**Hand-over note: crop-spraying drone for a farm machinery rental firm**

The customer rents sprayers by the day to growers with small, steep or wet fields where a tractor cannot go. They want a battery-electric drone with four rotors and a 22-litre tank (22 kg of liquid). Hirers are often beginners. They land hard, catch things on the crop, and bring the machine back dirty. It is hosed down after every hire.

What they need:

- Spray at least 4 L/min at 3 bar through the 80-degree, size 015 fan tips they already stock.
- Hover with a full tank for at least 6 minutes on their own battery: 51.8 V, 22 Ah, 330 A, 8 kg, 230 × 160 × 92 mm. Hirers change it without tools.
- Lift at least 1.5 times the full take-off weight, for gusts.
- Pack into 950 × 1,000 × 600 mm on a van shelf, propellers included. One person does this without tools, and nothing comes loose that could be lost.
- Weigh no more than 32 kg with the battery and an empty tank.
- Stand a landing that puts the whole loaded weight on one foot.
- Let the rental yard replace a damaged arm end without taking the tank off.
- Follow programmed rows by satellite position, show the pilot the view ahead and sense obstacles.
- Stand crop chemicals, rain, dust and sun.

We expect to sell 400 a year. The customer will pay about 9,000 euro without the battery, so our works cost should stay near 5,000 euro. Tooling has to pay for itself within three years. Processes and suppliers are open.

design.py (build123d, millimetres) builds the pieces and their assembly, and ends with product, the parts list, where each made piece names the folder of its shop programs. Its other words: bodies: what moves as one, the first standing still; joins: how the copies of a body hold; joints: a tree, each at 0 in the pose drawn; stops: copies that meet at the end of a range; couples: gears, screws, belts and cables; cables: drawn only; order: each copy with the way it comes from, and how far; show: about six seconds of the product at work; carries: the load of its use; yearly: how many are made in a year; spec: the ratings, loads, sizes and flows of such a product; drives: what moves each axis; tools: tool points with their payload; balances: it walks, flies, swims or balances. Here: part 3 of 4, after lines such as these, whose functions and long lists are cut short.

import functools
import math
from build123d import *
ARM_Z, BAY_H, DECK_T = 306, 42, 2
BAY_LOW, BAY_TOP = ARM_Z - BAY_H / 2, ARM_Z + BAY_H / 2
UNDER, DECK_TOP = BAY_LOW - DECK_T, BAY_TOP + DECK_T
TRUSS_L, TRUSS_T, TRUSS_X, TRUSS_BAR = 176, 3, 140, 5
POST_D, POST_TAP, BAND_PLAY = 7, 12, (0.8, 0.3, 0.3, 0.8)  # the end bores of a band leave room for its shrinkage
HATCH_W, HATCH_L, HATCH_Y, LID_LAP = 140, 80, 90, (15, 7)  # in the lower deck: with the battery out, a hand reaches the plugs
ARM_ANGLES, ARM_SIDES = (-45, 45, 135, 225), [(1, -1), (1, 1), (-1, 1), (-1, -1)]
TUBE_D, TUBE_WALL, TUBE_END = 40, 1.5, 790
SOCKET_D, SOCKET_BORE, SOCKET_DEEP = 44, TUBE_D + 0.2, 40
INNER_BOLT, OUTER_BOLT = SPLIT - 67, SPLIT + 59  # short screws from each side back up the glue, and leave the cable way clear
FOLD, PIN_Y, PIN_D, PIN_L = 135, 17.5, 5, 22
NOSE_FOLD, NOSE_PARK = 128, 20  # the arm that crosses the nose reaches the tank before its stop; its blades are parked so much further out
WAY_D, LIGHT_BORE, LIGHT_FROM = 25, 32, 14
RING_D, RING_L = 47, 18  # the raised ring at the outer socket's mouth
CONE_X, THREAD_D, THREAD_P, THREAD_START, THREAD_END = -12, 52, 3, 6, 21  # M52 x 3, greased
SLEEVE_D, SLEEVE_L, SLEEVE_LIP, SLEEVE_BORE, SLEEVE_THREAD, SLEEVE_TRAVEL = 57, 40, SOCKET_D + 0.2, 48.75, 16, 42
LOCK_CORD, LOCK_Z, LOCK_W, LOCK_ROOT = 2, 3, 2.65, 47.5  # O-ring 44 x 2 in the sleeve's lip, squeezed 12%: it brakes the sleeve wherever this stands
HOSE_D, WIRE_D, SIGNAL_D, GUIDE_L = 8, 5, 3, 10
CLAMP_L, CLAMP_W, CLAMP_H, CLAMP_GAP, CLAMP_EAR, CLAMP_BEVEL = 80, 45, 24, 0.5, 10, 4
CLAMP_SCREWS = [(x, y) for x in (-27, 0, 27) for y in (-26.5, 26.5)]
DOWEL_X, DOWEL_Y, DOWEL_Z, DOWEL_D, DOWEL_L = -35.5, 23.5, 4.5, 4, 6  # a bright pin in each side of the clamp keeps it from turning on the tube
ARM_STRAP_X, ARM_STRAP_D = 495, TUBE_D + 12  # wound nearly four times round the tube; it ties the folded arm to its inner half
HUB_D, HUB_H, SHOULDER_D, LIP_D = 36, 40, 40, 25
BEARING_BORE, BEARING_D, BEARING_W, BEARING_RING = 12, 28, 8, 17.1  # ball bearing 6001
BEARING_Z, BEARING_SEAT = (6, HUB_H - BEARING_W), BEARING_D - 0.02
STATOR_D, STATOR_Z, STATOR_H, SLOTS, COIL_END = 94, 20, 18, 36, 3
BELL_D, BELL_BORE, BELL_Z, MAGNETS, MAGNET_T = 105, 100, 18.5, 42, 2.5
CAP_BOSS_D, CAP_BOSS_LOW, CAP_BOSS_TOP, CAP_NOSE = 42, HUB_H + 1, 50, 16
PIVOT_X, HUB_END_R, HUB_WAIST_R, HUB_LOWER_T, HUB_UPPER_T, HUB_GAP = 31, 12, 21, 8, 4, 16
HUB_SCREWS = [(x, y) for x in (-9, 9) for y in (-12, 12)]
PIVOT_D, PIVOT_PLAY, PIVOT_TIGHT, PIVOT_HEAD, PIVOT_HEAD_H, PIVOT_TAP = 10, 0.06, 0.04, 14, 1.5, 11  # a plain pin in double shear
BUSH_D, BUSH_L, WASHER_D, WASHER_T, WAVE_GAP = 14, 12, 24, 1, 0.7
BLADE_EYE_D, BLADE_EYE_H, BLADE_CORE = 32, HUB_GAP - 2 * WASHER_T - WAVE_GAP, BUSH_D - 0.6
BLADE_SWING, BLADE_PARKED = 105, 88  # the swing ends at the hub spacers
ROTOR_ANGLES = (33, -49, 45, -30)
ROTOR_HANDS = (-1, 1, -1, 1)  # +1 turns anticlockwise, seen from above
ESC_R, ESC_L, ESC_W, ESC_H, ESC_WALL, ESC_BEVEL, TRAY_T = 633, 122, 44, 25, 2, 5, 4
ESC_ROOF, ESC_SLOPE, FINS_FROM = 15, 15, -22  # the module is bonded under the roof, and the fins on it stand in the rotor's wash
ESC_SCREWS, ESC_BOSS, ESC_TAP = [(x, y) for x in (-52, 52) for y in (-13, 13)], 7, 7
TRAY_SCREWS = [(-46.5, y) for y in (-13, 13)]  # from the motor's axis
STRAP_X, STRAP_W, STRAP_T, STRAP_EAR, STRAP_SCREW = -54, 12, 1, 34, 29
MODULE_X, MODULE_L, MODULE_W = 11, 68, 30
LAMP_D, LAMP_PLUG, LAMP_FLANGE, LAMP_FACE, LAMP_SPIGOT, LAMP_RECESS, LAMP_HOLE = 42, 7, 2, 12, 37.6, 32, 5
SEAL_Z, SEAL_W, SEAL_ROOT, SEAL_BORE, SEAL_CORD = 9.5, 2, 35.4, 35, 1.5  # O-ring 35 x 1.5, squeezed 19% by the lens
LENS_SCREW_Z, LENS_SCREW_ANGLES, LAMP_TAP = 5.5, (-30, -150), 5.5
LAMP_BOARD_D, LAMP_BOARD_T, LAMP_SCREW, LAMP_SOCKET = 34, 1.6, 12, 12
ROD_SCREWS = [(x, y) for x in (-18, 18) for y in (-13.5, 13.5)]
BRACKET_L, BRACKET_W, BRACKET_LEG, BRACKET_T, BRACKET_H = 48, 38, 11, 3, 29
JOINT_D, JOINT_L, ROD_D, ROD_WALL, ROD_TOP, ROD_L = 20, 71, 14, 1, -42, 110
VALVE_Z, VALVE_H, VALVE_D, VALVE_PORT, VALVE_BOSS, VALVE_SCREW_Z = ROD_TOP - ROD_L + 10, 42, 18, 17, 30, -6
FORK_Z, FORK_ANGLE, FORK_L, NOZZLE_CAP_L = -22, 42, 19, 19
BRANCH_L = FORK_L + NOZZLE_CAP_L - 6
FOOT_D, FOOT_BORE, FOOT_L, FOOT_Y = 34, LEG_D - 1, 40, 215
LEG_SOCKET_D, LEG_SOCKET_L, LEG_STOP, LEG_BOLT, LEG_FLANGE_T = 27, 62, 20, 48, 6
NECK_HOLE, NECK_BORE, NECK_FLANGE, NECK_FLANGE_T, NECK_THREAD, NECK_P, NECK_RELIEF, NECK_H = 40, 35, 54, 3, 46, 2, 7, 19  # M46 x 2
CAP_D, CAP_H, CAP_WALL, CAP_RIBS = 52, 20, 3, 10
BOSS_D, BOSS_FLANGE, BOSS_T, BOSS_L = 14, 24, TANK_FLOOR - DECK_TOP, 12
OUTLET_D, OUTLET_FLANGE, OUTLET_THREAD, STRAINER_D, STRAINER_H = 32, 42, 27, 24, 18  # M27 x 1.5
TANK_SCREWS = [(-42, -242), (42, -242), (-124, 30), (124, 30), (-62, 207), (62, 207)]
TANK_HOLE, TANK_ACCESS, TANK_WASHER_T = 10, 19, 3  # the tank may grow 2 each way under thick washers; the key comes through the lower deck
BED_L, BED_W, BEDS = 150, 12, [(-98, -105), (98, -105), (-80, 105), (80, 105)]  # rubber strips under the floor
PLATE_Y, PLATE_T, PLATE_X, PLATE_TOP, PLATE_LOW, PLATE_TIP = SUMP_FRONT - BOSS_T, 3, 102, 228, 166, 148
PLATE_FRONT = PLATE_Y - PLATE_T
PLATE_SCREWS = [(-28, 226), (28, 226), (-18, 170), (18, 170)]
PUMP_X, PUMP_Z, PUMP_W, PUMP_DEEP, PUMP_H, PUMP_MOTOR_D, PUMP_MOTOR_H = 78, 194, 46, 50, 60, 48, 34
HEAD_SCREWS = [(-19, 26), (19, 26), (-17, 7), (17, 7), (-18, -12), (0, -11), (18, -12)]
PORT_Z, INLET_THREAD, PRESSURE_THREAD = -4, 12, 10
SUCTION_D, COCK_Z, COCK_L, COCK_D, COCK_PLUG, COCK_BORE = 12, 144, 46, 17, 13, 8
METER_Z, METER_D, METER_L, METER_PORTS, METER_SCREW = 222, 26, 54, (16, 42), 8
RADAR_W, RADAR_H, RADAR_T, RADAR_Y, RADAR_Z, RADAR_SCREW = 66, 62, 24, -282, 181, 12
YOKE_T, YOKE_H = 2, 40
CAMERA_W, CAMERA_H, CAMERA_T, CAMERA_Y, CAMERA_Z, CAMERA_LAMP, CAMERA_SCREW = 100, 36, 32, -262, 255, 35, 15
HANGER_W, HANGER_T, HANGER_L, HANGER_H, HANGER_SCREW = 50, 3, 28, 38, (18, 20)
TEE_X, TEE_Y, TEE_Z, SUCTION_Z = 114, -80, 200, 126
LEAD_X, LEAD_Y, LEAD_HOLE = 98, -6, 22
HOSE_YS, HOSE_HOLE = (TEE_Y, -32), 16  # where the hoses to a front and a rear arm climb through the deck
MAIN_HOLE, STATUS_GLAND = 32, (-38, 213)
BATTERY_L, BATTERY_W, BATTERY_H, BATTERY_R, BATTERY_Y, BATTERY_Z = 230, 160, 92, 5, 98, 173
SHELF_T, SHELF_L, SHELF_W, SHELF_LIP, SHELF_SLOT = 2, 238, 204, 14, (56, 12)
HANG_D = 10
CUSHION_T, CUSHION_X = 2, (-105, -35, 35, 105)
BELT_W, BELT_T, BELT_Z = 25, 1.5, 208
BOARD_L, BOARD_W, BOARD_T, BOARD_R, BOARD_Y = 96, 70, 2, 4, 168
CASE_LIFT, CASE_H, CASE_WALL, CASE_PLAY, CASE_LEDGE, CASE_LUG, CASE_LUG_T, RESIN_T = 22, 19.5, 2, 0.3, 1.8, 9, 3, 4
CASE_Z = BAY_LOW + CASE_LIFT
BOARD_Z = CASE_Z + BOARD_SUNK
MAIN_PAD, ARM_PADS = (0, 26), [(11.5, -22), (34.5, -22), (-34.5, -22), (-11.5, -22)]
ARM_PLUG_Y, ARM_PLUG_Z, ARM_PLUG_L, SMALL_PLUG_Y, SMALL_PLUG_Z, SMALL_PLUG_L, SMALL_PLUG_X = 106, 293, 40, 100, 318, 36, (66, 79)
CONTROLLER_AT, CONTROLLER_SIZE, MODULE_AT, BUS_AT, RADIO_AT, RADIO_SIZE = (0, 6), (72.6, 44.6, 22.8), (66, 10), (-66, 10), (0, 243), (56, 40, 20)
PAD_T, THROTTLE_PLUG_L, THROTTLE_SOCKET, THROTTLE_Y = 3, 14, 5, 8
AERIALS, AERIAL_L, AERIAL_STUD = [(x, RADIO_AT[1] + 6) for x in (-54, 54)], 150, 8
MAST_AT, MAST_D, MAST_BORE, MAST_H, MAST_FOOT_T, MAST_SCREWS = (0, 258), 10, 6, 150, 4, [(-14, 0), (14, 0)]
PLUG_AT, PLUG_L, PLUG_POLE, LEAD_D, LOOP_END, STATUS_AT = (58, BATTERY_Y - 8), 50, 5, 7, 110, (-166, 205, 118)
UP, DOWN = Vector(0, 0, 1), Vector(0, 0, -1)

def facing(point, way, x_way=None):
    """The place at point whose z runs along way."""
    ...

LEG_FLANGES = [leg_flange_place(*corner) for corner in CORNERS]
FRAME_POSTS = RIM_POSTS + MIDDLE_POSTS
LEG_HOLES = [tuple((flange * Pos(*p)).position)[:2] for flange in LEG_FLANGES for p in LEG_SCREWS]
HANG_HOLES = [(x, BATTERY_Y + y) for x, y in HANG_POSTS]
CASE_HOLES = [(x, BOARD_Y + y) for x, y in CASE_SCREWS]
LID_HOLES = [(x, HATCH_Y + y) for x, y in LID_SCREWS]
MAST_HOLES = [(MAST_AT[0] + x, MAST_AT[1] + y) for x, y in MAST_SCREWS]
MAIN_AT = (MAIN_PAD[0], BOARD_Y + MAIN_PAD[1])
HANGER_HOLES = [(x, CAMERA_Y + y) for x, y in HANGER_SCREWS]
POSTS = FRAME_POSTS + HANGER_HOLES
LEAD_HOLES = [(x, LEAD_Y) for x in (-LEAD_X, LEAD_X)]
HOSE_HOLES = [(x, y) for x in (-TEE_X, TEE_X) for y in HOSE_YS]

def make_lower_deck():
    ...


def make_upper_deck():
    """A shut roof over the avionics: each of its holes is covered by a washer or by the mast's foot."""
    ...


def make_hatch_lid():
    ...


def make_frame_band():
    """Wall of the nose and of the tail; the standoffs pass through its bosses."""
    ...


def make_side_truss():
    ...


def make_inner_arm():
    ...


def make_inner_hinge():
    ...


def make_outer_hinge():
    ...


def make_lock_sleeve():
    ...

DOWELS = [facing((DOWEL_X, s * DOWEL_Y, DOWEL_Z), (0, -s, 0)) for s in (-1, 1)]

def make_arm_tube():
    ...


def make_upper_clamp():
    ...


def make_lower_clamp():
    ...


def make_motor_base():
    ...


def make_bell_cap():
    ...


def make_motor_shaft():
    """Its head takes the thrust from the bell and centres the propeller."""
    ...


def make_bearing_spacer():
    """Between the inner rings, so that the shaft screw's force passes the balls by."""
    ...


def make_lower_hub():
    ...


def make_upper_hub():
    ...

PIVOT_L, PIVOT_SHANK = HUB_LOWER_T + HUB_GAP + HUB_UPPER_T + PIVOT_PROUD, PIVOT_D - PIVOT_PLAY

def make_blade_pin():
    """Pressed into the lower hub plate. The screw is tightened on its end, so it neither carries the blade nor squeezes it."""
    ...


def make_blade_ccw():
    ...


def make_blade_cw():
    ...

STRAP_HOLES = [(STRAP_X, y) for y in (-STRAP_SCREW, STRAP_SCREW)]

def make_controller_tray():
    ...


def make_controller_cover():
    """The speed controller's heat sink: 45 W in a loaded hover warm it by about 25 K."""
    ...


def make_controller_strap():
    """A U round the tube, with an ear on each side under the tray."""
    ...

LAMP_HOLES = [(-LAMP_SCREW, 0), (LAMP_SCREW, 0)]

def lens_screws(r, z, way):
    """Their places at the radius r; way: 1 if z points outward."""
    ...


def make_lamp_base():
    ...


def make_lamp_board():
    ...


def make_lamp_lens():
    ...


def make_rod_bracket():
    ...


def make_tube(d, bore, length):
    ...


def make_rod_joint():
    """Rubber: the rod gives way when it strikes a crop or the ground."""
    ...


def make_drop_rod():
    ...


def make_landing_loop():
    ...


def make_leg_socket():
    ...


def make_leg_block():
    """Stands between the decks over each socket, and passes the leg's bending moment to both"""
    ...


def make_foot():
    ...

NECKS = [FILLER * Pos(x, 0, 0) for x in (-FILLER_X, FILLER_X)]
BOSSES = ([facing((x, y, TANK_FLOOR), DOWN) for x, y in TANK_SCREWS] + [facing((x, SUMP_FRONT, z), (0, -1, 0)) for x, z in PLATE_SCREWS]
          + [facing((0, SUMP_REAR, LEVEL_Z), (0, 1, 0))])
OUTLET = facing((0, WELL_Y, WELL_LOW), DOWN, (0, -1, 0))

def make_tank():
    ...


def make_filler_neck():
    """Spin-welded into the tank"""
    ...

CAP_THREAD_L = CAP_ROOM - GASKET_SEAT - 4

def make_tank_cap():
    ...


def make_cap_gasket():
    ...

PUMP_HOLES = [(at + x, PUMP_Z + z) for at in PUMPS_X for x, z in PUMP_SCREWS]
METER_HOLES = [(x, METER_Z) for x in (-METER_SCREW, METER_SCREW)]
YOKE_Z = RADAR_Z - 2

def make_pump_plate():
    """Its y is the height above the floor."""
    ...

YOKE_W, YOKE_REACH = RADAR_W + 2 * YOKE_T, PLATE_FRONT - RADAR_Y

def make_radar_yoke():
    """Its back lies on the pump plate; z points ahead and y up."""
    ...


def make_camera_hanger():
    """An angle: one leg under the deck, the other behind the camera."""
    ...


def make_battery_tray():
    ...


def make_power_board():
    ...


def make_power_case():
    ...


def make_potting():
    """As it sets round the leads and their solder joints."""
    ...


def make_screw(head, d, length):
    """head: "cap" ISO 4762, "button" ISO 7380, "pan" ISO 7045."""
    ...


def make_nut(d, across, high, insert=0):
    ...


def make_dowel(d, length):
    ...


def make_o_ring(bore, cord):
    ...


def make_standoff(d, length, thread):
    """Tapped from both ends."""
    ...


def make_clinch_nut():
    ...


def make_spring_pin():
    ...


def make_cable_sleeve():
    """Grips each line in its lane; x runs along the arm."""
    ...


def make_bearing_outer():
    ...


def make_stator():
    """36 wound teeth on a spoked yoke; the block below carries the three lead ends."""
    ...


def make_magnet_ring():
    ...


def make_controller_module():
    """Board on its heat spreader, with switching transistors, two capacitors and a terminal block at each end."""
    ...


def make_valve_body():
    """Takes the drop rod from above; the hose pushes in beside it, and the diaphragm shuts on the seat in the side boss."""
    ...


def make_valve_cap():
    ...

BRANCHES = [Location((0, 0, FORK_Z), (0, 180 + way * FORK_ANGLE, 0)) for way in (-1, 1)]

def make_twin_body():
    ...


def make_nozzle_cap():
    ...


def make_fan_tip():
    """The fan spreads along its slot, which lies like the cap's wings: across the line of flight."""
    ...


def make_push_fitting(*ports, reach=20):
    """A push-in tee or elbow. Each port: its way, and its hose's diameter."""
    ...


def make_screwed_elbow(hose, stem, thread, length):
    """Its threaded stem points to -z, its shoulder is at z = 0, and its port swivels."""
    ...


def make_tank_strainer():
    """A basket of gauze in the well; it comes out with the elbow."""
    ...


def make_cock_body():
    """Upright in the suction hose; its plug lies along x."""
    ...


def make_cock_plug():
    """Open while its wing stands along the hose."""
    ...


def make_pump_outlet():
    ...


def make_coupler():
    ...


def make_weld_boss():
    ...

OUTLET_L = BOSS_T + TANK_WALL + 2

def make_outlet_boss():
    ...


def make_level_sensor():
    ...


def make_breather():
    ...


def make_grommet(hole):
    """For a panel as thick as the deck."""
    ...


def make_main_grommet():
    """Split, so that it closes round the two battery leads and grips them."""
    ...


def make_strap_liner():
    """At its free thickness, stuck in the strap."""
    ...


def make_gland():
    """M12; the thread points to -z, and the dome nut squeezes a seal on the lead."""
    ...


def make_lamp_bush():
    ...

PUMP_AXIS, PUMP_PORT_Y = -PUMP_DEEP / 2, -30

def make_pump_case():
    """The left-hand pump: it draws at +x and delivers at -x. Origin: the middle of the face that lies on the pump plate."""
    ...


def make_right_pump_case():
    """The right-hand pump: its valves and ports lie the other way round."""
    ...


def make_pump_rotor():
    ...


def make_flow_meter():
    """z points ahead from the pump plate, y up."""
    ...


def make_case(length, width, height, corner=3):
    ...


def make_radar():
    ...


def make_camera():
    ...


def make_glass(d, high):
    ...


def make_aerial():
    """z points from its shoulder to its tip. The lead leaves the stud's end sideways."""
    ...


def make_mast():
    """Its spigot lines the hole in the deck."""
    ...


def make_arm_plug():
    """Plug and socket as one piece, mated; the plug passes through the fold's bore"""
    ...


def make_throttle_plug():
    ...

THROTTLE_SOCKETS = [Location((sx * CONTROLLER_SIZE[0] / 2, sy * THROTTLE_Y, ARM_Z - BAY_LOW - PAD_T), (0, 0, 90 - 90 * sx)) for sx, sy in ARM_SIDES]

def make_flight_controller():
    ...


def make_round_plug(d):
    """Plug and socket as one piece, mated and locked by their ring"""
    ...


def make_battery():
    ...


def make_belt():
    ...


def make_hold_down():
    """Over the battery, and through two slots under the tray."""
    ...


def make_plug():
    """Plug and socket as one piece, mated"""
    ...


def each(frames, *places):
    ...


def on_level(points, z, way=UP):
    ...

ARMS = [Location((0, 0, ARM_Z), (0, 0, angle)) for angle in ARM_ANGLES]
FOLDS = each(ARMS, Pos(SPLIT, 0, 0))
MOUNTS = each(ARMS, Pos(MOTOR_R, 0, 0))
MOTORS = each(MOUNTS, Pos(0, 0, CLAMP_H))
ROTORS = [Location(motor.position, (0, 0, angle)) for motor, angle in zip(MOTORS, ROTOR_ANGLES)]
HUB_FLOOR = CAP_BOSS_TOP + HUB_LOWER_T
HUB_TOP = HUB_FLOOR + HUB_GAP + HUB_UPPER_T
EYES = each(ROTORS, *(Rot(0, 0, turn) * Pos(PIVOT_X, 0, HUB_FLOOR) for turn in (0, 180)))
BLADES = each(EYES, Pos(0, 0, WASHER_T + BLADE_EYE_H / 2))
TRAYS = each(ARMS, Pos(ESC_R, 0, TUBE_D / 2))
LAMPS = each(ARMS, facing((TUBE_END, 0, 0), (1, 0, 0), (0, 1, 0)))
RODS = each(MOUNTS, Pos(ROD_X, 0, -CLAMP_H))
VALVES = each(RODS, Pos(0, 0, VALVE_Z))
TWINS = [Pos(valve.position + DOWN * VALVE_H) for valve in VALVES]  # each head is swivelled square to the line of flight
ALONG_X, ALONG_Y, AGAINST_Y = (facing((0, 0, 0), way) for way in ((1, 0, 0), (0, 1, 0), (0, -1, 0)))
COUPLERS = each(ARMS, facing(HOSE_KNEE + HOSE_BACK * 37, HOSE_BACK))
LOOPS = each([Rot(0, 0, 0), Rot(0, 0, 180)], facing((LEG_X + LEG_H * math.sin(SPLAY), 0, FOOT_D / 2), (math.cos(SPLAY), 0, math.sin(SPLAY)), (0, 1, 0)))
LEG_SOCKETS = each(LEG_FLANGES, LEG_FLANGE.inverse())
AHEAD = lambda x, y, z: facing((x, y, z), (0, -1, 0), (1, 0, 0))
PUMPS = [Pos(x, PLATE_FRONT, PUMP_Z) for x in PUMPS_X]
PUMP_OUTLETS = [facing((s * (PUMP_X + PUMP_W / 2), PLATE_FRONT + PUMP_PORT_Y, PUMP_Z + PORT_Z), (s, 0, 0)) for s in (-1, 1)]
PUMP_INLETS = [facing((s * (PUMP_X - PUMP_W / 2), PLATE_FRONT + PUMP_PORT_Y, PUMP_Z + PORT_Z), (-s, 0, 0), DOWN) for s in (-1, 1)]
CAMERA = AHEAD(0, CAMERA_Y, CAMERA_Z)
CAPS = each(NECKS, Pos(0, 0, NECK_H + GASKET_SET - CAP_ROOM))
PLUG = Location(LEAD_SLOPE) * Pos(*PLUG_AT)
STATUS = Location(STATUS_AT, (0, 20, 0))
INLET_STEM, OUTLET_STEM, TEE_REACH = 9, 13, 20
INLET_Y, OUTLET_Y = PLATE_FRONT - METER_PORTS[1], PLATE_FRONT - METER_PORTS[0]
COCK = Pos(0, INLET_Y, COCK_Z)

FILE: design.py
HINGE_BOLTS = [facing((x, s * d / 2, 0), (0, s, 0)) for x, d in ((INNER_BOLT, SOCKET_D), (OUTER_BOLT, RING_D)) for s in (-1, 1)]
POWER_CASE, CONTROLLER = Pos(0, BOARD_Y, CASE_Z), Pos(*CONTROLLER_AT, BAY_LOW + PAD_T)
THROTTLE_PLUGS = each([CONTROLLER], *THROTTLE_SOCKETS)
small_plug = lambda s, row: Pos(s * SMALL_PLUG_X[row], SMALL_PLUG_Y, SMALL_PLUG_Z) * ALONG_Y

if __name__ == "__main__":
    deck_screw, deck_button, m4_nut = make_screw("cap", 4, 10), make_screw("button", 4, 10), make_nut(4, 7, 3.2, 1.8)
    m3_8, m3_10, lamp_screw = make_screw("button", 3, 8), make_screw("button", 3, 10), make_screw("pan", 2.5, 6)
    m4_8, m5_10, m5_washer, m6_12, clinch_nut = make_screw("button", 4, 8), make_screw("button", 5, 10), make_tube(15, 5.3, 1.2), make_screw("button", 6, 12), make_clinch_nut()
    copies = lambda piece, places: [place * piece for place in places]
    assembly = Compound(children=[
        Pos(0, 0, UNDER) * make_lower_deck(),  # Lower deck-1
        Pos(0, 0, BAY_TOP) * make_upper_deck(),  # Upper deck-1
        Pos(0, HATCH_Y, UNDER - DECK_T) * make_hatch_lid(),  # Hatch lid-1
        *copies(clinch_nut, on_level(LID_HOLES, BAY_LOW)),  # Lid nut
        *copies(m4_8, on_level(LID_HOLES, UNDER - DECK_T, DOWN)),  # Lid screw
        *copies(make_frame_band(), [Location((0, 0, ARM_Z), (0, 0, turn)) for turn in (0, 180)]),  # Frame band
        *copies(make_side_truss(), [facing((x - TRUSS_T / 2, 0, ARM_Z), (1, 0, 0), (0, 1, 0)) for x in (-TRUSS_X, TRUSS_X)]),  # Side truss
        *copies(make_standoff(POST_D, BAY_H, 4), on_level(POSTS, BAY_LOW)),  # Standoff
        *copies(deck_screw, on_level(FRAME_POSTS, UNDER, DOWN)),  # Lower deck screw
        *copies(deck_button, on_level(POSTS + LEG_HOLES, DECK_TOP)),  # Upper deck screw
        *copies(make_inner_arm(), ARMS),  # Inner arm
        *copies(make_inner_hinge(), FOLDS),  # Inner hinge
        *copies(make_outer_hinge(), FOLDS),  # Outer hinge
        *copies(make_spring_pin(), each(FOLDS, Pos(0, PIN_Y, -PIN_L / 2))),  # Hinge pin
        *copies(make_lock_sleeve(), each(FOLDS, Pos(-SLEEVE_L / 2, 0, 0) * ALONG_X)),  # Lock sleeve
        *copies(make_o_ring(SOCKET_D, LOCK_CORD), each(FOLDS, Pos(LOCK_Z - SLEEVE_L / 2, 0, 0) * ALONG_X)),  # Lock O-ring
        *copies(make_screw("button", 4, 6), each(ARMS, *HINGE_BOLTS)),  # Hinge bolt
        *copies(make_cable_sleeve(), each(FOLDS, Pos(LIGHT_FROM + 3.5, 0, 0))),  # Cable sleeve
        *copies(make_arm_tube(), ARMS),  # Arm tube
        *copies(make_upper_clamp(), MOUNTS),  # Upper clamp
        *copies(make_lower_clamp(), MOUNTS),  # Lower clamp
        *copies(make_dowel(DOWEL_D, DOWEL_L), each(MOUNTS, *DOWELS)),  # Clamp dowel
        *copies(make_screw("cap", 4, 40), each(MOUNTS, *on_level(CLAMP_SCREWS, -CLAMP_EAR, DOWN))),  # Clamp screw
        *copies(make_motor_base(), MOTORS),  # Motor base
        *copies(make_bearing_outer(), each(MOTORS, *(Pos(0, 0, z) for z in BEARING_Z))),  # Bearing outer ring
        *copies(make_tube(BEARING_RING, BEARING_BORE, BEARING_W), each(ROTORS, *(Pos(0, 0, z) for z in BEARING_Z))),  # Bearing inner ring
        *copies(make_bearing_spacer(), each(ROTORS, Pos(0, 0, BEARING_Z[0] + BEARING_W))),  # Bearing spacer
        *copies(make_stator(), each(MOTORS, Pos(0, 0, STATOR_Z))),  # Stator
        *copies(make_magnet_ring(), each(ROTORS, Pos(0, 0, BELL_Z))),  # Magnet ring
        *copies(make_bell_cap(), ROTORS),  # Bell cap
        *copies(make_motor_shaft(), ROTORS),  # Motor shaft
        *copies(m5_washer, each(ROTORS, Pos(0, 0, BEARING_Z[0] - 1.2))),  # Shaft washer
        *copies(m5_10, each(ROTORS, facing((0, 0, BEARING_Z[0] - 1.2), DOWN))),  # Shaft screw
        *copies(make_lower_hub(), each(ROTORS, Pos(0, 0, CAP_BOSS_TOP))),  # Lower hub
        *copies(make_upper_hub(), each(ROTORS, Pos(0, 0, HUB_FLOOR + HUB_GAP))),  # Upper hub
        *copies(make_tube(7, 4.3, HUB_GAP), each(ROTORS, *on_level(HUB_SCREWS, HUB_FLOOR))),  # Hub spacer
        *copies(make_screw("cap", 4, 35), each(ROTORS, *on_level(HUB_SCREWS, HUB_TOP))),  # Hub screw
        *copies(make_blade_pin(), each(EYES, Pos(0, 0, -HUB_LOWER_T))),  # Blade pin
        *copies(make_tube(BUSH_D, PIVOT_D, BUSH_L), each(BLADES, Pos(0, 0, -BUSH_L / 2))),  # Blade sleeve
        *copies(make_tube(WASHER_D, PIVOT_D + 0.2, WASHER_T), each(EYES, Pos(0, 0, 0), Pos(0, 0, WASHER_T + BLADE_EYE_H))),  # Blade washer
        *copies(make_tube(20, 10.5, 0.5), each(EYES, Pos(0, 0, HUB_GAP - WAVE_GAP))),  # Wave washer
        *copies(m5_washer, each(EYES, Pos(0, 0, PIVOT_L - HUB_LOWER_T))),  # Pivot washer
        *copies(m5_10, each(EYES, Pos(0, 0, PIVOT_L - HUB_LOWER_T + 1.2))),  # Blade screw
        *copies(make_blade_ccw(), [place for k, place in enumerate(BLADES) if ROTOR_HANDS[k // 2] > 0]),  # Blade CCW
        *copies(make_blade_cw(), [place for k, place in enumerate(BLADES) if ROTOR_HANDS[k // 2] < 0]),  # Blade CW
        *copies(make_controller_tray(), TRAYS),  # Controller tray
        *copies(make_controller_module(), each(TRAYS, facing((MODULE_X, 0, TRAY_T + ESC_ROOF), DOWN, (1, 0, 0)))),  # Speed controller
        *copies(make_controller_cover(), each(TRAYS, Pos(0, 0, TRAY_T))),  # Controller cover
        *copies(m3_10, each(TRAYS, *on_level(ESC_SCREWS, 0, DOWN))),  # Cover screw
        *copies(m3_10, each(MOTORS, *on_level(TRAY_SCREWS, -TRAY_T, DOWN))),  # Tray screw
        *copies(make_controller_strap(), each(ARMS, Pos(ESC_R + STRAP_X, 0, 0))),  # Controller strap
        *copies(make_strap_liner(), each(ARMS, Pos(ESC_R + STRAP_X, 0, 0))),  # Strap liner
        *copies(make_screw("button", 3, 5), each(TRAYS, *on_level(STRAP_HOLES, -STRAP_T, DOWN))),  # Strap screw
        *copies(make_tube(ARM_STRAP_D, TUBE_D, BELT_W), each(ARMS, Pos(ARM_STRAP_X, 0, 0) * ALONG_X)),  # Arm strap
        *copies(make_lamp_base(), LAMPS),  # Lamp base
        *copies(make_lamp_bush(), each(LAMPS, Pos(0, 0, LAMP_FLANGE))),  # Lamp bush
        *copies(make_lamp_board(), each(LAMPS, Pos(0, 0, LAMP_FACE))),  # Lamp board
        *copies(lamp_screw, each(LAMPS, *on_level(LAMP_HOLES, LAMP_FACE + LAMP_BOARD_T))),  # Lamp screw
        *copies(make_lamp_lens(), each(LAMPS, Pos(0, 0, LAMP_FLANGE))),  # Lamp lens
        *copies(make_o_ring(SEAL_BORE, SEAL_CORD), each(LAMPS, Pos(0, 0, SEAL_Z))),  # Lamp O-ring
        *copies(lamp_screw, each(LAMPS, *lens_screws(LAMP_D / 2, LENS_SCREW_Z, 1))),  # Lens screw
        *copies(make_rod_bracket(), RODS),  # Rod bracket
        *copies(make_screw("cap", 3, 20), each(RODS, *on_level(ROD_SCREWS, -BRACKET_LEG - BRACKET_T, DOWN))),  # Bracket screw
        *copies(make_rod_joint(), each(RODS, Pos(0, 0, -JOINT_L))),  # Rod joint
        *copies(make_drop_rod(), each(RODS, Pos(0, 0, ROD_TOP - ROD_L))),  # Drop rod
        *copies(make_valve_body(), VALVES),  # Valve body
        *copies(make_valve_cap(), each(VALVES, Pos(VALVE_BOSS, 0, -25) * ALONG_X)),  # Valve cap
        *copies(make_screw("button", 3, (VALVE_D - ROD_D) / 2), each(VALVES, Pos(0, VALVE_D / 2, VALVE_SCREW_Z) * ALONG_Y)),  # Valve screw
        *copies(make_twin_body(), TWINS),  # Twin nozzle body
        *copies(make_tube(11, 6, 16), each(TWINS, Pos(0, 0, -16))),  # Nozzle strainer
        *copies(make_nozzle_cap(), each(each(TWINS, *BRANCHES), Pos(0, 0, FORK_L))),  # Nozzle cap
        *copies(make_fan_tip(), each(each(TWINS, *BRANCHES), Pos(0, 0, BRANCH_L))),  # Fan tip
        *copies(make_coupler(), COUPLERS),  # Hose coupler
        *copies(make_tube(12, HOSE_D, 3), each(COUPLERS, Pos(0, 0, -16), Pos(0, 0, 13))),  # Coupler collar
        *copies(make_landing_loop(), LOOPS),  # Landing loop
        *copies(make_foot(), each(LOOPS, *(Pos(x, 0, 0) * ALONG_X for x in (-FOOT_Y, FOOT_Y)))),  # Foot
        *copies(make_leg_socket(), LEG_SOCKETS),  # Leg socket
        *copies(make_screw("button", 4, 35), each(LEG_SOCKETS, Pos(LEG_BOLT, LEG_SOCKET_D / 2, 0) * ALONG_Y)),  # Leg bolt
        *copies(m4_nut, each(LEG_SOCKETS, Pos(LEG_BOLT, -LEG_SOCKET_D / 2, 0) * AGAINST_Y)),  # Leg nut
        *copies(make_leg_block(), each(LEG_FLANGES, Pos(0, 0, DECK_T))),  # Leg block
        *copies(make_screw("button", 4, 16), on_level(LEG_HOLES, UNDER - LEG_FLANGE_T, DOWN)),  # Socket screw
        Location() * make_tank(),  # Tank-1
        *copies(make_case(BED_W, BED_L, BOSS_T), on_level(BEDS, DECK_TOP)),  # Tank cushion
        *copies(make_filler_neck(), NECKS),  # Filler neck
        *copies(make_cap_gasket(), each(NECKS, Pos(0, 0, NECK_H))),  # Cap gasket
        *copies(make_tank_cap(), CAPS),  # Tank cap
        *copies(make_breather(), each(CAPS, Pos(0, 0, CAP_H))),  # Breather
        *copies(make_weld_boss(), BOSSES),  # Weld boss
        OUTLET * make_outlet_boss(),  # Outlet boss-1
        OUTLET * Pos(0, 0, BOSS_T) * make_screwed_elbow(SUCTION_D, OUTLET_STEM, OUTLET_THREAD, OUTLET_L),  # Outlet elbow-1
        OUTLET * facing((0, 0, BOSS_T - OUTLET_L), DOWN) * make_tank_strainer(),  # Tank strainer-1
        COCK * make_cock_body(),  # Cock body-1
        COCK * make_cock_plug(),  # Cock plug-1
        BOSSES[-1] * Pos(0, 0, BOSS_T) * make_level_sensor(),  # Level sensor-1
        *copies(make_tube(17, 6.4, TANK_WASHER_T), on_level(TANK_SCREWS, BAY_TOP, DOWN)),  # Tank washer
        *copies(make_screw("button", 6, 16), on_level(TANK_SCREWS, BAY_TOP - TANK_WASHER_T, DOWN)),  # Tank screw
        AHEAD(0, PLATE_Y, 0) * make_pump_plate(),  # Pump plate-1
        *copies(m6_12, [AHEAD(x, PLATE_FRONT - YOKE_T * (k > 1), z) for k, (x, z) in enumerate(PLATE_SCREWS)]),  # Plate screw
        PUMPS[0] * make_pump_case(),  # Pump-1
        PUMPS[0] * Pos(0, PUMP_AXIS, 0) * make_pump_rotor(),  # Pump rotor-1
        PUMPS[1] * make_right_pump_case(),  # Right-hand pump-1
        PUMPS[1] * Pos(0, PUMP_AXIS, 0) * make_pump_rotor(),  # Right-hand pump rotor-1
        *copies(m3_8, each(PUMPS, *(AHEAD(x, -PUMP_DEEP, z) for x, z in HEAD_SCREWS))),  # Pump head screw
        *copies(make_screw("cap", 4, 55), [AHEAD(x, PLATE_FRONT - PUMP_DEEP, z) for x, z in PUMP_HOLES]),  # Pump screw
        *copies(clinch_nut, [Pos(x, PLATE_Y, z) * ALONG_Y for x, z in PUMP_HOLES]),  # Pump nut
        *copies(make_pump_outlet(), PUMP_OUTLETS),  # Pump outlet
        *copies(make_screwed_elbow(HOSE_D, INLET_STEM, INLET_THREAD, 7), PUMP_INLETS),  # Pump inlet
        Pos(0, OUTLET_Y, SUCTION_Z) * make_push_fitting(((1, 0, 0), HOSE_D), ((-1, 0, 0), HOSE_D), (UP, SUCTION_D)),  # Suction tee-1

        *copies(make_push_fitting(((0, 1, 0), HOSE_D), ((0, -1, 0), HOSE_D), (UP, HOSE_D)), [Pos(x, TEE_Y, TEE_Z) for x in (-TEE_X, TEE_X)]),  # Pressure tee
        AHEAD(0, PLATE_FRONT, METER_Z) * make_flow_meter(),  # Flow meter-1
        *copies(m3_10, [Pos(x, PLATE_Y, z) * ALONG_Y for x, z in METER_HOLES]),  # Meter screw
        AHEAD(0, PLATE_FRONT, YOKE_Z) * make_radar_yoke(),  # Radar yoke-1
        AHEAD(0, RADAR_Y, RADAR_Z) * make_radar(),  # Radar-1
        *copies(m3_8, [facing((s * YOKE_W / 2, RADAR_Y, YOKE_Z + z), (s, 0, 0)) for s in (-1, 1) for z in (-RADAR_SCREW, RADAR_SCREW)]),  # Radar screw
        Pos(0, CAMERA_Y, UNDER) * make_camera_hanger(),  # Camera hanger-1
        *copies(make_screw("button", 4, 12), on_level(HANGER_HOLES, UNDER - HANGER_T, DOWN)),  # Hanger screw
        CAMERA * make_camera(),  # Camera-1
        CAMERA * Pos(0, 0, CAMERA_T - 1.5) * make_glass(13, 3),  # Camera lens-1
        *copies(make_glass(19, 2), [CAMERA * Pos(x, 0, CAMERA_T - 1.5) for x in (-CAMERA_LAMP, CAMERA_LAMP)]),  # Camera lamp
        *copies(m3_10, [Pos(x, CAMERA_Y + HANGER_T, CAMERA_Z) * ALONG_Y for x in (-CAMERA_SCREW, CAMERA_SCREW)]),  # Camera screw
        *copies(make_standoff(HANG_D, UNDER - BATTERY_Z, 4), on_level(HANG_HOLES, BATTERY_Z)),  # Battery post
        *copies(deck_button, on_level(HANG_HOLES, BAY_LOW) + on_level(HANG_HOLES, BATTERY_Z - SHELF_T, DOWN)),  # Post screw
        Pos(0, BATTERY_Y, BATTERY_Z - SHELF_T) * make_battery_tray(),  # Battery tray-1
        *copies(make_case(12, BATTERY_W - 20, CUSHION_T), on_level([(x, BATTERY_Y) for x in CUSHION_X], BATTERY_Z)),  # Battery cushion
        Pos(0, BATTERY_Y, BATTERY_Z + CUSHION_T) * make_battery(),  # Battery-1
        Pos(0, BATTERY_Y, BELT_Z) * make_belt(),  # Battery strap-1
        Pos(0, BATTERY_Y, BATTERY_Z - SHELF_T) * make_hold_down(),  # Hold-down strap-1
        PLUG * make_plug(),  # Battery plug-1
        *copies(make_dowel(LEAD_D, PLUG_L - 8), each([PLUG], *(Pos(4 - PLUG_L / 2, 0, z) * ALONG_X for z in (-PLUG_POLE, PLUG_POLE)))),  # Plug contact
        STATUS * Pos(0, 0, -15) * make_case(22, 14, 30),  # Status lamp-1
        Pos(0, BOARD_Y, BOARD_Z) * make_power_board(),  # Power board-1
        POWER_CASE * make_power_case(),  # Power case-1
        POWER_CASE * make_potting(),  # Potting-1
        *copies(make_tube(6, 3.2, CASE_LIFT), on_level(CASE_HOLES, BAY_LOW)),  # Board spacer
        *copies(make_screw("button", 3, 35), on_level(CASE_HOLES, UNDER, DOWN)),  # Board screw
        *copies(make_nut(3, 5.5, 2.4, 1.6), on_level(CASE_HOLES, CASE_Z + CASE_LUG_T)),  # Board nut
        *copies(make_arm_plug(), [Pos(x, ARM_PLUG_Y, ARM_PLUG_Z) for x, _ in ARM_PADS]),  # Arm plug
        *copies(make_round_plug(12), [small_plug(-1, 0), small_plug(1, 0), small_plug(1, 1)]),  # Supply plug
        small_plug(-1, 1) * make_round_plug(9),  # Camera plug-1
        *copies(make_throttle_plug(), THROTTLE_PLUGS),  # Throttle plug
        *copies(make_grommet(LEAD_HOLE), on_level(LEAD_HOLES, UNDER)),  # Side grommet
        *copies(make_grommet(HOSE_HOLE), on_level(HOSE_HOLES, UNDER)),  # Hose grommet
        Pos(*MAIN_AT, UNDER) * make_main_grommet(),  # Main grommet-1
        facing((*STATUS_GLAND, UNDER), DOWN) * make_gland(),  # Status gland-1
        Pos(*STATUS_GLAND, BAY_LOW) * make_nut(12, 17, 5),  # Status gland nut-1
        Pos(*CONTROLLER_AT, BAY_LOW) * make_case(66, 40, PAD_T),  # Damping pad-1
        CONTROLLER * make_flight_controller(),  # Flight controller-1
        Pos(*MODULE_AT, BAY_LOW) * make_case(34.4, 53.4, 14.5),  # Power module-1
        Pos(*BUS_AT, BAY_LOW) * make_case(36, 54, 14),  # Bus hub-1
        Pos(*RADIO_AT, BAY_LOW) * make_case(*RADIO_SIZE),  # Radio-1
        *copies(make_aerial(), on_level(AERIALS, UNDER, DOWN)),  # Aerial
        *copies(make_nut(AERIAL_STUD, 13, 4), on_level(AERIALS, BAY_LOW)),  # Aerial nut
        Pos(*MAST_AT, DECK_TOP) * make_mast(),  # Receiver mast-1
        *copies(clinch_nut, on_level(MAST_HOLES, BAY_TOP, DOWN)),  # Mast nut
        *copies(deck_button, on_level(MAST_HOLES, DECK_TOP + MAST_FOOT_T)),  # Mast screw
        Pos(*MAST_AT, DECK_TOP + MAST_H) * make_case(62, 62, 14, 30.9),  # Satellite receiver-1
    ])


# ---------------------------------------------------------------- the product
def of(piece, k=0, count=1):
    """The names of the k-th set of count copies."""
    return [f"{piece}-{k * count + j + 1}" for j in range(count)]


def one(piece, k=0):
    return f"{piece}-{k + 1}"


def xyz(v):
    return [round(c, 3) for c in v]


def at(place, *point):
    return (place * Pos(*point)).position


def way(place, *direction):
    return at(place, *direction) - place.position


def thread(male, d, pitch, start, end):
    return {"male": male, "d": d, "pitch": pitch, "from": list(start), "to": list(end)}


def made(name, material, finish, **more):
    return name, {"folder": name.lower().replace(" ", "_"), "material": material, "finish": finish, **more}


def bought(name, what, finish=None, material=None, grams=None, **more):
    given = {"bought": what, "finish": finish, "material": material, "grams": grams, **more}
    return name, {key: value for key, value in given.items() if value is not None}


AL, AL_HARD, AL_SHEET, NYLON, STAINLESS = "aluminium 6061-T6", "aluminium 7075-T6", "aluminium 5052-H32", "PA6-GF30", "stainless steel 304"
ANODISED, BLACK, CARBON, RED = "black anodised", "black plastic", "#1c1c1e paint", "#f01820 plastic"
BLADE_NYLON = "PA6-LCF40"  # 40% long carbon fibres
NOZZLE = "twin fan nozzle 80-015 with diaphragm anti-drip valve, 80 mesh strainer and quarter-turn caps"
MOTOR = "frameless outrunner motor 9418, 36 slots, 42 magnets, 100 rpm/V, 52 V, 4500 W peak"
LEFT_PUMP, RIGHT_PUMP = (f"diaphragm pump with brushless motor and driver, outlet on the {side}, 52 V 45 W, 3.5 L/min, 0.5 MPa, IP67" for side in ("left", "right"))
STRAINER, SHUT_OFF = "push-in tank elbow 12 mm, M27x1.5, with a 50 mesh basket strainer", "shut-off cock, push-in 12 mm, bore 8, with friction seals"
CAMERA_BAR, COUPLER = "camera bar 12 V 4 W, 120 degrees, with two lamps, IP67", "push-in hose coupler 8 mm"
CONNECTOR = "anti-spark connector, plug and socket, 60 V 150 A, 320 A peak"
both_ends = lambda length: [thread(False, 4, 0.7, (0, 0, 0), (0, 0, POST_TAP)), thread(False, 4, 0.7, (0, 0, length), (0, 0, length - POST_TAP))]
stem = lambda d, length, pitch=1: [thread(True, d, pitch, (0, 0, 0), (0, 0, -length))]
pump_threads = lambda hand: ([thread(False, 3, 0.5, (x, -PUMP_DEEP, z), (x, 10 - PUMP_DEEP, z)) for x, z in HEAD_SCREWS]
                             + [thread(False, d, 1, (s * PUMP_W / 2, PUMP_PORT_Y, PORT_Z), (s * (PUMP_W / 2 - 8), PUMP_PORT_Y, PORT_Z))
                                for s, d in ((hand, INLET_THREAD), (-hand, PRESSURE_THREAD))])

PIECES = dict([
    made("Lower deck", AL, CARBON), made("Upper deck", AL, CARBON), made("Hatch lid", AL, CARBON), made("Side truss", AL, CARBON),
    made("Frame band", NYLON, BLACK), made("Inner arm", NYLON, BLACK), made("Arm tube", AL, CARBON),
    made("Inner hinge", AL_HARD, ANODISED),
    made("Outer hinge", AL_HARD, ANODISED, threads=[thread(True, THREAD_D, THREAD_P, (THREAD_START, 0, 0), (THREAD_END, 0, 0))]),
    made("Lock sleeve", AL, ANODISED, threads=[thread(False, THREAD_D, THREAD_P, (0, 0, SLEEVE_L), (0, 0, SLEEVE_L - SLEEVE_THREAD))]),
    made("Upper clamp", AL, ANODISED), made("Lower clamp", AL, ANODISED), made("Motor base", AL, ANODISED), made("Bell cap", AL, ANODISED),
    made("Motor shaft", "stainless steel 303", "stainless steel"), made("Bearing spacer", "stainless steel 303", "stainless steel"),
    made("Lower hub", AL, ANODISED), made("Upper hub", AL, ANODISED), made("Blade pin", "stainless steel 303", "stainless steel"),
    made("Blade CCW", BLADE_NYLON, "#303032 plastic"), made("Blade CW", BLADE_NYLON, "#303032 plastic"),
    made("Controller tray", AL, ANODISED), made("Controller cover", "aluminium A380", "black paint"), made("Controller strap", AL_SHEET, ANODISED),
    made("Lamp base", AL, "aluminium"), made("Lamp board", "FR4", "white plastic"), made("Lamp lens", "PC", "clear"),
    made("Rod bracket", NYLON, BLACK), made("Rod joint", "rubber EPDM", "black rubber"), made("Drop rod", AL, CARBON),
    made("Landing loop", AL, ANODISED), made("Leg socket", "aluminium A356", "black paint"), made("Foot", "rubber EPDM", "black rubber"),
    made("Leg block", "aluminium 6063-T6", "aluminium"),
    made("Tank", "HDPE", RED), made("Cap gasket", "rubber EPDM", "black rubber"),
    made("Filler neck", "HDPE", RED, threads=[thread(True, NECK_THREAD, NECK_P, (0, 0, NECK_RELIEF), (0, 0, NECK_H))]),
    made("Tank cap", "PP", BLACK, threads=[thread(False, NECK_THREAD, NECK_P, (0, 0, 0), (0, 0, CAP_THREAD_L))]),
    made("Pump plate", AL_SHEET, ANODISED), made("Radar yoke", AL_SHEET, ANODISED), made("Camera hanger", AL_SHEET, ANODISED),
    made("Battery tray", AL_SHEET, ANODISED), made("Power board", "FR4", "green plastic"), made("Power case", "PC-ABS V0", BLACK),
    *(bought(name, what, "stainless steel") for name, what in {
        "Upper deck screw": "ISO7380 M4x10", "Hinge bolt": "ISO7380 M4x6", "Lid screw": "ISO7380 M4x8", "Mast screw": "ISO7380 M4x10",
        "Clamp dowel": "ISO2338 4x6", "Shaft screw": "ISO7380 M5x10", "Wave washer": "DIN137 M10", "Cover screw": "ISO7380 M3x10",
        "Tray screw": "ISO7380 M3x10", "Strap screw": "ISO7380 M3x5", "Lamp screw": "ISO7045 M2.5x6", "Leg bolt": "ISO7380 M4x35",
        "Leg nut": "ISO10511 M4", "Socket screw": "ISO7380 M4x16", "Tank screw": "ISO7380 M6x16", "Plate screw": "ISO7380 M6x12",
        "Pump head screw": "ISO7380 M3x8", "Aerial nut": "ISO4035 M8x1", "Meter screw": "ISO7380 M3x10",
        "Radar screw": "ISO7380 M3x8", "Hanger screw": "ISO7380 M4x12", "Camera screw": "ISO7380 M3x10", "Post screw": "ISO7380 M4x10",
        "Board screw": "ISO7380 M3x35", "Board nut": "ISO10511 M3", "Lens screw": "ISO7045 M2.5x6",
        "Lid nut": "CLINCH M4", "Mast nut": "CLINCH M4", "Pump nut": "CLINCH M4"}.items()),
    *(bought(name, what, "blackened steel") for name, what in {
        "Lower deck screw": "ISO4762 M4x10", "Clamp screw": "ISO4762 M4x40", "Hub screw": "ISO4762 M4x35", "Blade screw": "ISO7380 M5x10",
        "Bracket screw": "ISO4762 M3x20", "Pump screw": "ISO4762 M4x55"}.items()),
    bought("Bearing outer ring", "BEARING 6001"), bought("Bearing inner ring", "BEARING 6001"),
    bought("Lock O-ring", "ORING 44x2"), bought("Lamp O-ring", "ORING 35x1.5"),
    bought("Blade washer", "thrust washer 24 x 10.2 x 1", BLACK, "acetal (POM)", 0.5),
    bought("Blade sleeve", "sintered bronze bush 10 x 14 x 12", "bronze", "sintered bronze", 6),
    bought("Hinge pin", "coiled spring pin ISO 8748, heavy duty, 5 x 22", "stainless steel", "stainless spring steel 301", 2.2),
    bought("Status gland", "GLAND M12", BLACK),
    bought("Status gland nut", "gland locknut M12x1.5", BLACK, "PA6", 0.8, threads=[thread(False, 12, 1.5, (0, 0, 0), (0, 0, 5))]),
    *(bought(name, "large washer DIN 9021 M5", "stainless steel", STAINLESS, 1.5) for name in ("Shaft washer", "Pivot washer")),
    bought("Tank washer", "heavy washer DIN 7349 M6", "stainless steel", STAINLESS, 4.6),
    bought("Standoff", "round standoff 7 x 42, M4 both ends", "aluminium", AL, 3.6, threads=both_ends(BAY_H)),
    bought("Battery post", "round standoff 10 x 110, M4 both ends", ANODISED, AL, 22, threads=both_ends(UNDER - BATTERY_Z)),
    bought("Hub spacer", "spacer 7 x 4.3 x 16", ANODISED, AL, 1), bought("Board spacer", "spacer 6 x 3.2 x 22", "aluminium", AL, 1.2),
    bought("Potting", "polyurethane potting resin", "black rubber", "resin", 36),
    bought("Stator", MOTOR, "copper", "electrical steel M270-35A", 640), bought("Magnet ring", MOTOR, "blackened steel", "mild steel S235", 235),
    bought("Speed controller", "potted sensorless speed controller module 52 V, 60 A, 120 A peak, with a lamp output and current telemetry to 3%", "green paint", "FR4", 75),
    bought("Valve body", NOZZLE, BLACK, "PA6", 16), bought("Valve cap", NOZZLE, BLACK, "PA6", 9), bought("Twin nozzle body", NOZZLE, BLACK, "acetal (POM)", 20),
    bought("Nozzle strainer", NOZZLE, "stainless steel", STAINLESS, 2), bought("Nozzle cap", NOZZLE, RED, "acetal (POM)", 5),
    bought("Fan tip", NOZZLE, "yellow plastic", "acetal (POM)", 1), bought("Valve screw", NOZZLE, "stainless steel", STAINLESS, 0.4),
    bought("Hose coupler", COUPLER, BLACK, "acetal (POM)", 5), bought("Coupler collar", COUPLER, "blue plastic", "acetal (POM)", 0.3),
    bought("Breather", "snap-in umbrella vent valve 6 mm, lets in 6 L/min at 20 mbar", BLACK, "PP", 0.5),
    bought("Weld boss", "spin-weld tank boss with a blind M6 brass thread", RED, "HDPE", 6,
           threads=[thread(False, 6, 1, (0, 0, BOSS_T), (0, 0, BOSS_T - BOSS_L))]),
    bought("Outlet boss", "spin-weld tank outlet M27x1.5", RED, "HDPE", 4, threads=[thread(False, OUTLET_THREAD, 1.5, (0, 0, BOSS_T), (0, 0, BOSS_T - OUTLET_L))]),
    bought("Outlet elbow", STRAINER, "white plastic", "acetal (POM)", 18, threads=stem(OUTLET_THREAD, OUTLET_L, 1.5)),
    bought("Tank strainer", STRAINER, "stainless steel", STAINLESS, 4),
    bought("Cock body", SHUT_OFF, "brass", "brass CW617N", 48), bought("Cock plug", SHUT_OFF, BLACK, "acetal (POM)", 4),
    bought("Pump inlet", "push-in elbow 8 mm, M12x1", BLACK, "acetal (POM)", 7, threads=stem(INLET_THREAD, 7)),
    bought("Pump outlet", "push-in fitting 8 mm, M10x1", "stainless steel", STAINLESS, 16, threads=stem(PRESSURE_THREAD, 7)),
    bought("Suction tee", "push-in reducing hose tee 8, 12, 8 mm", "white plastic", "acetal (POM)", 12),
    bought("Pressure tee", "push-in hose tee 8 mm", BLACK, "acetal (POM)", 9),
    bought("Level sensor", "capacitive level sensor 5 V with an M6 stud, IP67", BLACK, "ABS", 14, threads=stem(6, 8)),
    bought("Pump", LEFT_PUMP, BLACK, NYLON, 300, threads=pump_threads(1)), bought("Pump rotor", LEFT_PUMP, "steel", "steel C45", 90),
    bought("Right-hand pump", RIGHT_PUMP, BLACK, NYLON, 300, threads=pump_threads(-1)), bought("Right-hand pump rotor", RIGHT_PUMP, "steel", "steel C45", 90),
    bought("Flow meter", "turbine flow meter 5 V, 0.5 to 8 L/min, push-in 12 mm", BLACK, "acetal (POM)", 40,
           threads=[thread(False, 3, 0.5, (x, 0, 0), (x, 0, 8)) for x, _ in METER_HOLES]),
    bought("Radar", "obstacle radar 24 GHz, 5 V 2 W, IP67", "#2a2a2c plastic", "ABS", 110,
           threads=[thread(False, 3, 0.5, (s * RADAR_W / 2, YOKE_Z - RADAR_Z + y, 0), (s * (RADAR_W / 2 - 8), YOKE_Z - RADAR_Z + y, 0))
                    for s in (-1, 1) for y in (-RADAR_SCREW, RADAR_SCREW)]),
    bought("Camera", CAMERA_BAR, BLACK, "ABS", 90, threads=[thread(False, 3, 0.5, (x, 0, 0), (x, 0, 8)) for x in (-CAMERA_SCREW, CAMERA_SCREW)]),
    bought("Camera lens", CAMERA_BAR, "#9a96b0 plastic", "glass", 1), bought("Camera lamp", CAMERA_BAR, "white plastic", "PC", 1),
    bought("Battery", "lithium polymer battery 14S 51.8 V 22 Ah 15C in a hard case, with protection board, fuse and thermistor", "#7fd4e4 plastic", "PC", 8000),
    *(bought(name, f"hook-and-loop cinch strap 25 x {length}", "black fabric", "fabric", grams, flexible=True)
      for name, length, grams in (("Battery strap", 1000, 25), ("Hold-down strap", 700, 18), ("Arm strap", 550, 14))),
    bought("Battery plug", CONNECTOR, "yellow plastic", "PA6", 12), bought("Plug contact", CONNECTOR, "brass", "brass C360", 13),
    bought("Arm plug", "keyed two-pole connector, plug and socket, 90 A, latched, IP67", "yellow plastic", "PA6", 16),
    bought("Supply plug", "round keyed two-pole connector 12 mm, plug and socket, 5 A, IP67", RED, "PA6", 6),
    bought("Camera plug", "round keyed three-pole connector 9 mm, plug and socket, 2 A, IP67", BLACK, "PA6", 4),
    bought("Throttle plug", "keyed three-pole signal plug, IP65", BLACK, "PA6", 1),
    bought("Status lamp", "status lamp module 5 V 1 W, IP65", BLACK, "ABS", 14),
    *(bought(name, what, "black rubber", "rubber EPDM", grams) for name, what, grams in (
        ("Side grommet", "cable grommet 22 x 2", 1.5), ("Hose grommet", "cable grommet 16 x 2", 1), ("Main grommet", "split cable grommet 32 x 2, two holes of 7", 6),
        ("Lamp bush", "push-in cable seal 5 x 10", 0.2), ("Cable sleeve", "multi-hole sealing insert 34 x 10, holes of 8, 5, 5 and 3", 8))),
    bought("Battery cushion", "self-adhesive foam strip 140 x 12 x 2", "black rubber", "foam", 2),
    bought("Tank cushion", "self-adhesive rubber strip 150 x 12 x 4", "black rubber", "rubber EPDM", 8),
    bought("Strap liner", "self-adhesive foam strip 66 x 12 x 2", "black rubber", "foam", 0.5),
    bought("Damping pad", "self-adhesive damping foam pad 66 x 40 x 3", "black rubber", "foam", 2),
    bought("Flight controller", "flight controller 5 V 4 W with gyroscopes, accelerometers and barometer, IP65", "dark grey paint", AL, 90),
    bought("Power module", "power module, 20 to 100 V in, 5 V 5 A out, with voltage sensing, IP65", "dark grey paint", AL, 42),
    bought("Bus hub", "CAN bus hub with pump, flow and level interface, 5 V 1 W, IP65", BLACK, "ABS", 40),
    bought("Radio", "radio and video link 2.4 GHz, 5 V 6 W, with two aerial sockets, IP65", "dark grey paint", AL, 70),
    bought("Aerial", "screw-mount dipole aerial 2.4 GHz, M8x1, with coaxial lead, IP67", BLACK, "ABS", 16, threads=stem(AERIAL_STUD, 8)),
    bought("Receiver mast", "hollow receiver mast 10 x 150 with foot and plate", BLACK, NYLON, 22),
    bought("Satellite receiver", "satellite receiver with compass, 5 V 1 W, IP67", BLACK, "ABS", 45),
])

# Links and joints, arm by arm
BODIES, JOINS, JOINTS, STOPS, COUPLES, DRIVES = {"frame": ["Lower deck-1"]}, [], [], [], [], []
# The sleeve turns and slides on the inner half, and its thread on the outer half couples the two motions.
UNLOCKED = -360 * SLEEVE_TRAVEL // THREAD_P
NOZZLE_PARTS = lambda k: [*(one(piece, k) for piece in ("Valve body", "Valve cap", "Valve screw", "Twin nozzle body", "Nozzle strainer")),
                          *of("Nozzle cap", k, 2), *of("Fan tip", k, 2)]
COUPLER_PARTS = lambda k: [one("Hose coupler", k), *of("Coupler collar", k, 2)]
blade = lambda k, j: one("Blade CCW" if ROTOR_HANDS[k] > 0 else "Blade CW", k // 2 * 2 + j)
PARKED = []
for k in range(4):
    n, out = k + 1, way(ARMS[k], 1, 0, 0)
    BODIES[f"sleeve {n}"] = [one("Lock sleeve", k), one("Lock O-ring", k)]
    BODIES[f"arm {n}"] = [
        *(one(piece, k) for piece in ("Outer hinge", "Arm tube", "Upper clamp", "Lower clamp", "Motor base", "Stator",
                                      "Controller tray", "Speed controller", "Controller cover", "Controller strap", "Strap liner", "Lamp base", "Lamp board",
                                      "Lamp lens", "Lamp O-ring", "Lamp bush", "Cable sleeve", "Rod bracket", "Rod joint", "Drop rod", "Arm strap")),
        *of("Hinge bolt", 2 * k + 1, 2), *of("Clamp dowel", k, 2), *of("Clamp screw", k, 6), *of("Bearing outer ring", k, 2), *of("Cover screw", k, 4),
        *of("Tray screw", k, 2), *of("Strap screw", k, 2), *of("Lamp screw", k, 2), *of("Lens screw", k, 2), *of("Bracket screw", k, 4),
        *NOZZLE_PARTS(k), *COUPLER_PARTS(k)]
    BODIES[f"rotor {n}"] = [
        *(one(piece, k) for piece in ("Bell cap", "Magnet ring", "Motor shaft", "Bearing spacer", "Shaft washer", "Shaft screw", "Lower hub", "Upper hub")),
        *of("Bearing inner ring", k, 2), *of("Hub spacer", k, 4), *of("Hub screw", k, 4), *of("Blade pin", k, 2), *of("Blade washer", k, 4),
        *of("Wave washer", k, 2), *of("Pivot washer", k, 2), *of("Blade screw", k, 2)]
    JOINS += [[one(a, k), one(b, k), how] for a, b, how in (
        ("Inner hinge", "Inner arm", "glue"), ("Hinge pin", "Inner hinge", "press"), ("Arm tube", "Outer hinge", "glue"),
        ("Stator", "Motor base", "glue"), ("Magnet ring", "Bell cap", "glue"), ("Motor shaft", "Bell cap", "press"), ("Speed controller", "Controller cover", "glue"),
        ("Lamp base", "Arm tube", "glue"), ("Rod joint", "Rod bracket", "glue"), ("Drop rod", "Rod joint", "glue"),
        ("Valve body", "Drop rod", "glue"), ("Lamp bush", "Lamp base", "press"), ("Cable sleeve", "Outer hinge", "press"),
        ("Strap liner", "Controller strap", "glue"), ("Arm strap", "Arm tube", "tie"))]
    JOINS += [[screw, one(tapped, k), "glue"] for screws, tapped in (
        (of("Shaft screw", k), "Motor shaft"), (of("Hub screw", k, 4), "Bell cap")) for screw in screws]
    JOINS += [[screw, pin, "glue"] for screw, pin in zip(of("Blade screw", k, 2), of("Blade pin", k, 2))]
    JOINS += [[pin, one(holder, k), "press"] for piece, holder in (("Blade pin", "Lower hub"), ("Clamp dowel", "Upper clamp")) for pin in of(piece, k, 2)]
    JOINS += [[ring, one("Motor base", k), "press"] for ring in of("Bearing outer ring", k, 2)]
    JOINS += [[ring, one("Motor shaft", k), "press"] for ring in of("Bearing inner ring", k, 2)]

    # To fold an arm the hub is turned across it, and both blades are laid back along it.
    across = (ARM_ANGLES[k] + 90 + NOSE_PARK * (k == 3) - ROTOR_ANGLES[k]) % 360
    PARKED.append({f"rotor {n}": ROTOR_HANDS[k] * across, f"blade {n}a": BLADE_PARKED, f"blade {n}b": -BLADE_PARKED})
    fold = NOSE_FOLD if k == 3 else FOLD
    JOINTS += [
        {"name": f"lock {n}", "type": "turn-slide", "on": "frame", "moves": f"sleeve {n}", "at": xyz(FOLDS[k].position), "axis": xyz(out),
         "range": {"turn": [UNLOCKED, 0], "slide": [-SLEEVE_TRAVEL, 0]}, "holds_by": [one("Lock O-ring", k), one("Inner hinge", k)]},
        {"name": f"fold {n}", "type": "hinge", "on": "frame", "moves": f"arm {n}", "at": xyz(at(FOLDS[k], 0, PIN_Y, 0)), "axis": [0, 0, 1],
         "range": [0, fold], "after": {f"lock {n}.turn": UNLOCKED, **PARKED[k]}, "holds_by": [one("Hinge pin", k), one("Outer hinge", k)]},
        {"name": f"rotor {n}", "type": "hinge", "on": f"arm {n}", "moves": f"rotor {n}", "at": xyz(at(MOTORS[k], 0, 0, HUB_H / 2)), "axis": [0, 0, ROTOR_HANDS[k]]}]
    STOPS += [{"joint": f"fold {n}", "at": 0, "between": [one("Outer hinge", k), one("Inner hinge", k)]},
              {"joint": f"lock {n}.turn", "at": 0, "between": [one("Lock sleeve", k), one("Inner hinge", k)]}]
    COUPLES.append({"follows": f"lock {n}.slide", "drive": f"lock {n}.turn", "ratio": THREAD_P / 360, "between": [one("Lock sleeve", k), one("Outer hinge", k)]})
    # 0.095 N m per ampere. Loaded hover: 124 N at 3250 rpm, 4.5 N m. Full thrust: 212 N at 4200 rpm, 7.8 N m.
    DRIVES.append({"joint": f"rotor {n}", "by": [one("Stator", k), one("Magnet ring", k)], "rated": 5.2, "peak": 9, "speed": 4200 * 6})
    for j, letter in enumerate("ab"):
        BODIES[f"blade {n}{letter}"] = [blade(k, j), one("Blade sleeve", 2 * k + j)]
        JOINS.append([one("Blade sleeve", 2 * k + j), blade(k, j), "press"])
        JOINTS.append({"name": f"blade {n}{letter}", "type": "hinge", "on": f"rotor {n}", "moves": f"blade {n}{letter}", "at": xyz(BLADES[2 * k + j].position),
                       "axis": [0, 0, 1], "range": [-BLADE_SWING, BLADE_SWING], "holds_by": [one("Blade washer", 4 * k + 2 * j + 1), blade(k, j)]})
PUMP_UNITS = [["Pump-1", "Pump rotor-1"], ["Right-hand pump-1", "Right-hand pump rotor-1"]]
for k in range(2):
    BODIES[f"pump {k + 1}"] = PUMP_UNITS[k][1:]
    JOINTS.append({"name": f"pump {k + 1}", "type": "hinge", "on": "frame", "moves": f"pump {k + 1}", "at": xyz(at(PUMPS[k], 0, PUMP_AXIS, PUMP_H / 2)), "axis": [0, 0, 1]})
    DRIVES.append({"joint": f"pump {k + 1}", "by": PUMP_UNITS[k], "rated": 0.1, "peak": 0.2, "speed": 3500 * 6})
    JOINS += [[one("Filler neck", k), "Tank-1", "weld"], [one("Breather", k), one("Tank cap", k), "snap"], [one("Cap gasket", k), one("Tank cap", k), "press"]]
    JOINS += [[strip, "Battery tray-1", "glue"] for strip in of("Battery cushion", k, 2)]
    JOINS += [[foot, one("Landing loop", k), "press"] for foot in of("Foot", k, 2)]
BODIES["cock"] = ["Cock plug-1"]
JOINTS.append({"name": "cock", "type": "hinge", "on": "frame", "moves": "cock", "at": xyz(COCK.position), "axis": [1, 0, 0], "holds_by": ["Cock body-1", "Cock plug-1"]})
GROMMETS = [*of("Side grommet", 0, 2), *of("Hose grommet", 0, 4), "Main grommet-1"]
JOINS += [[grommet, "Lower deck-1", "snap"] for grommet in GROMMETS]
JOINS += [[copy, holder, "press"] for piece, count, holder in (("Lid nut", 4, "Lower deck-1"), ("Mast nut", 2, "Upper deck-1"), ("Pump nut", 8, "Pump plate-1"),
                                                               ("Throttle plug", 4, "Flight controller-1")) for copy in of(piece, 0, count)]
JOINS += [["Potting-1", other, "glue"] for other in ("Power case-1", "Power board-1")]
JOINS += [[boss, "Tank-1", "weld"] for boss in of("Weld boss", 0, len(BOSSES)) + ["Outlet boss-1"]]
JOINS += [[strip, "Upper deck-1", "glue"] for strip in of("Tank cushion", 0, len(BEDS))]
JOINS += [[unit, "Lower deck-1", "glue"] for unit in ("Damping pad-1", "Power module-1", "Bus hub-1", "Radio-1")]
JOINS += [[glass, "Camera-1", "glue"] for glass in ("Camera lens-1", *of("Camera lamp", 0, 2))]
JOINS += [[contact, "Battery plug-1", "press"] for contact in of("Plug contact", 0, 2)]
JOINS += [["Flight controller-1", "Damping pad-1", "glue"], ["Satellite receiver-1", "Receiver mast-1", "glue"]]
JOINS += [[strap, other, "tie"] for strap, holder in (("Battery strap-1", "Battery post-1"), ("Hold-down strap-1", "Battery tray-1")) for other in ("Battery-1", holder)]
# The plugs (except the throttle plugs), the status lamp, the cock, the tees and the hose couplers have no join: they hang on their leads and hoses.


# Order of assembly
def put(names, direction=None, travel=40):
    names = [names] if isinstance(names, str) else list(names)
    return {"put": names} if direction is None else {"put": names, "from": xyz(direction), "travel": travel}


def group(name, steps, direction, travel):
    return [{"group": name, "steps": steps}, put("@" + name, direction, travel)]
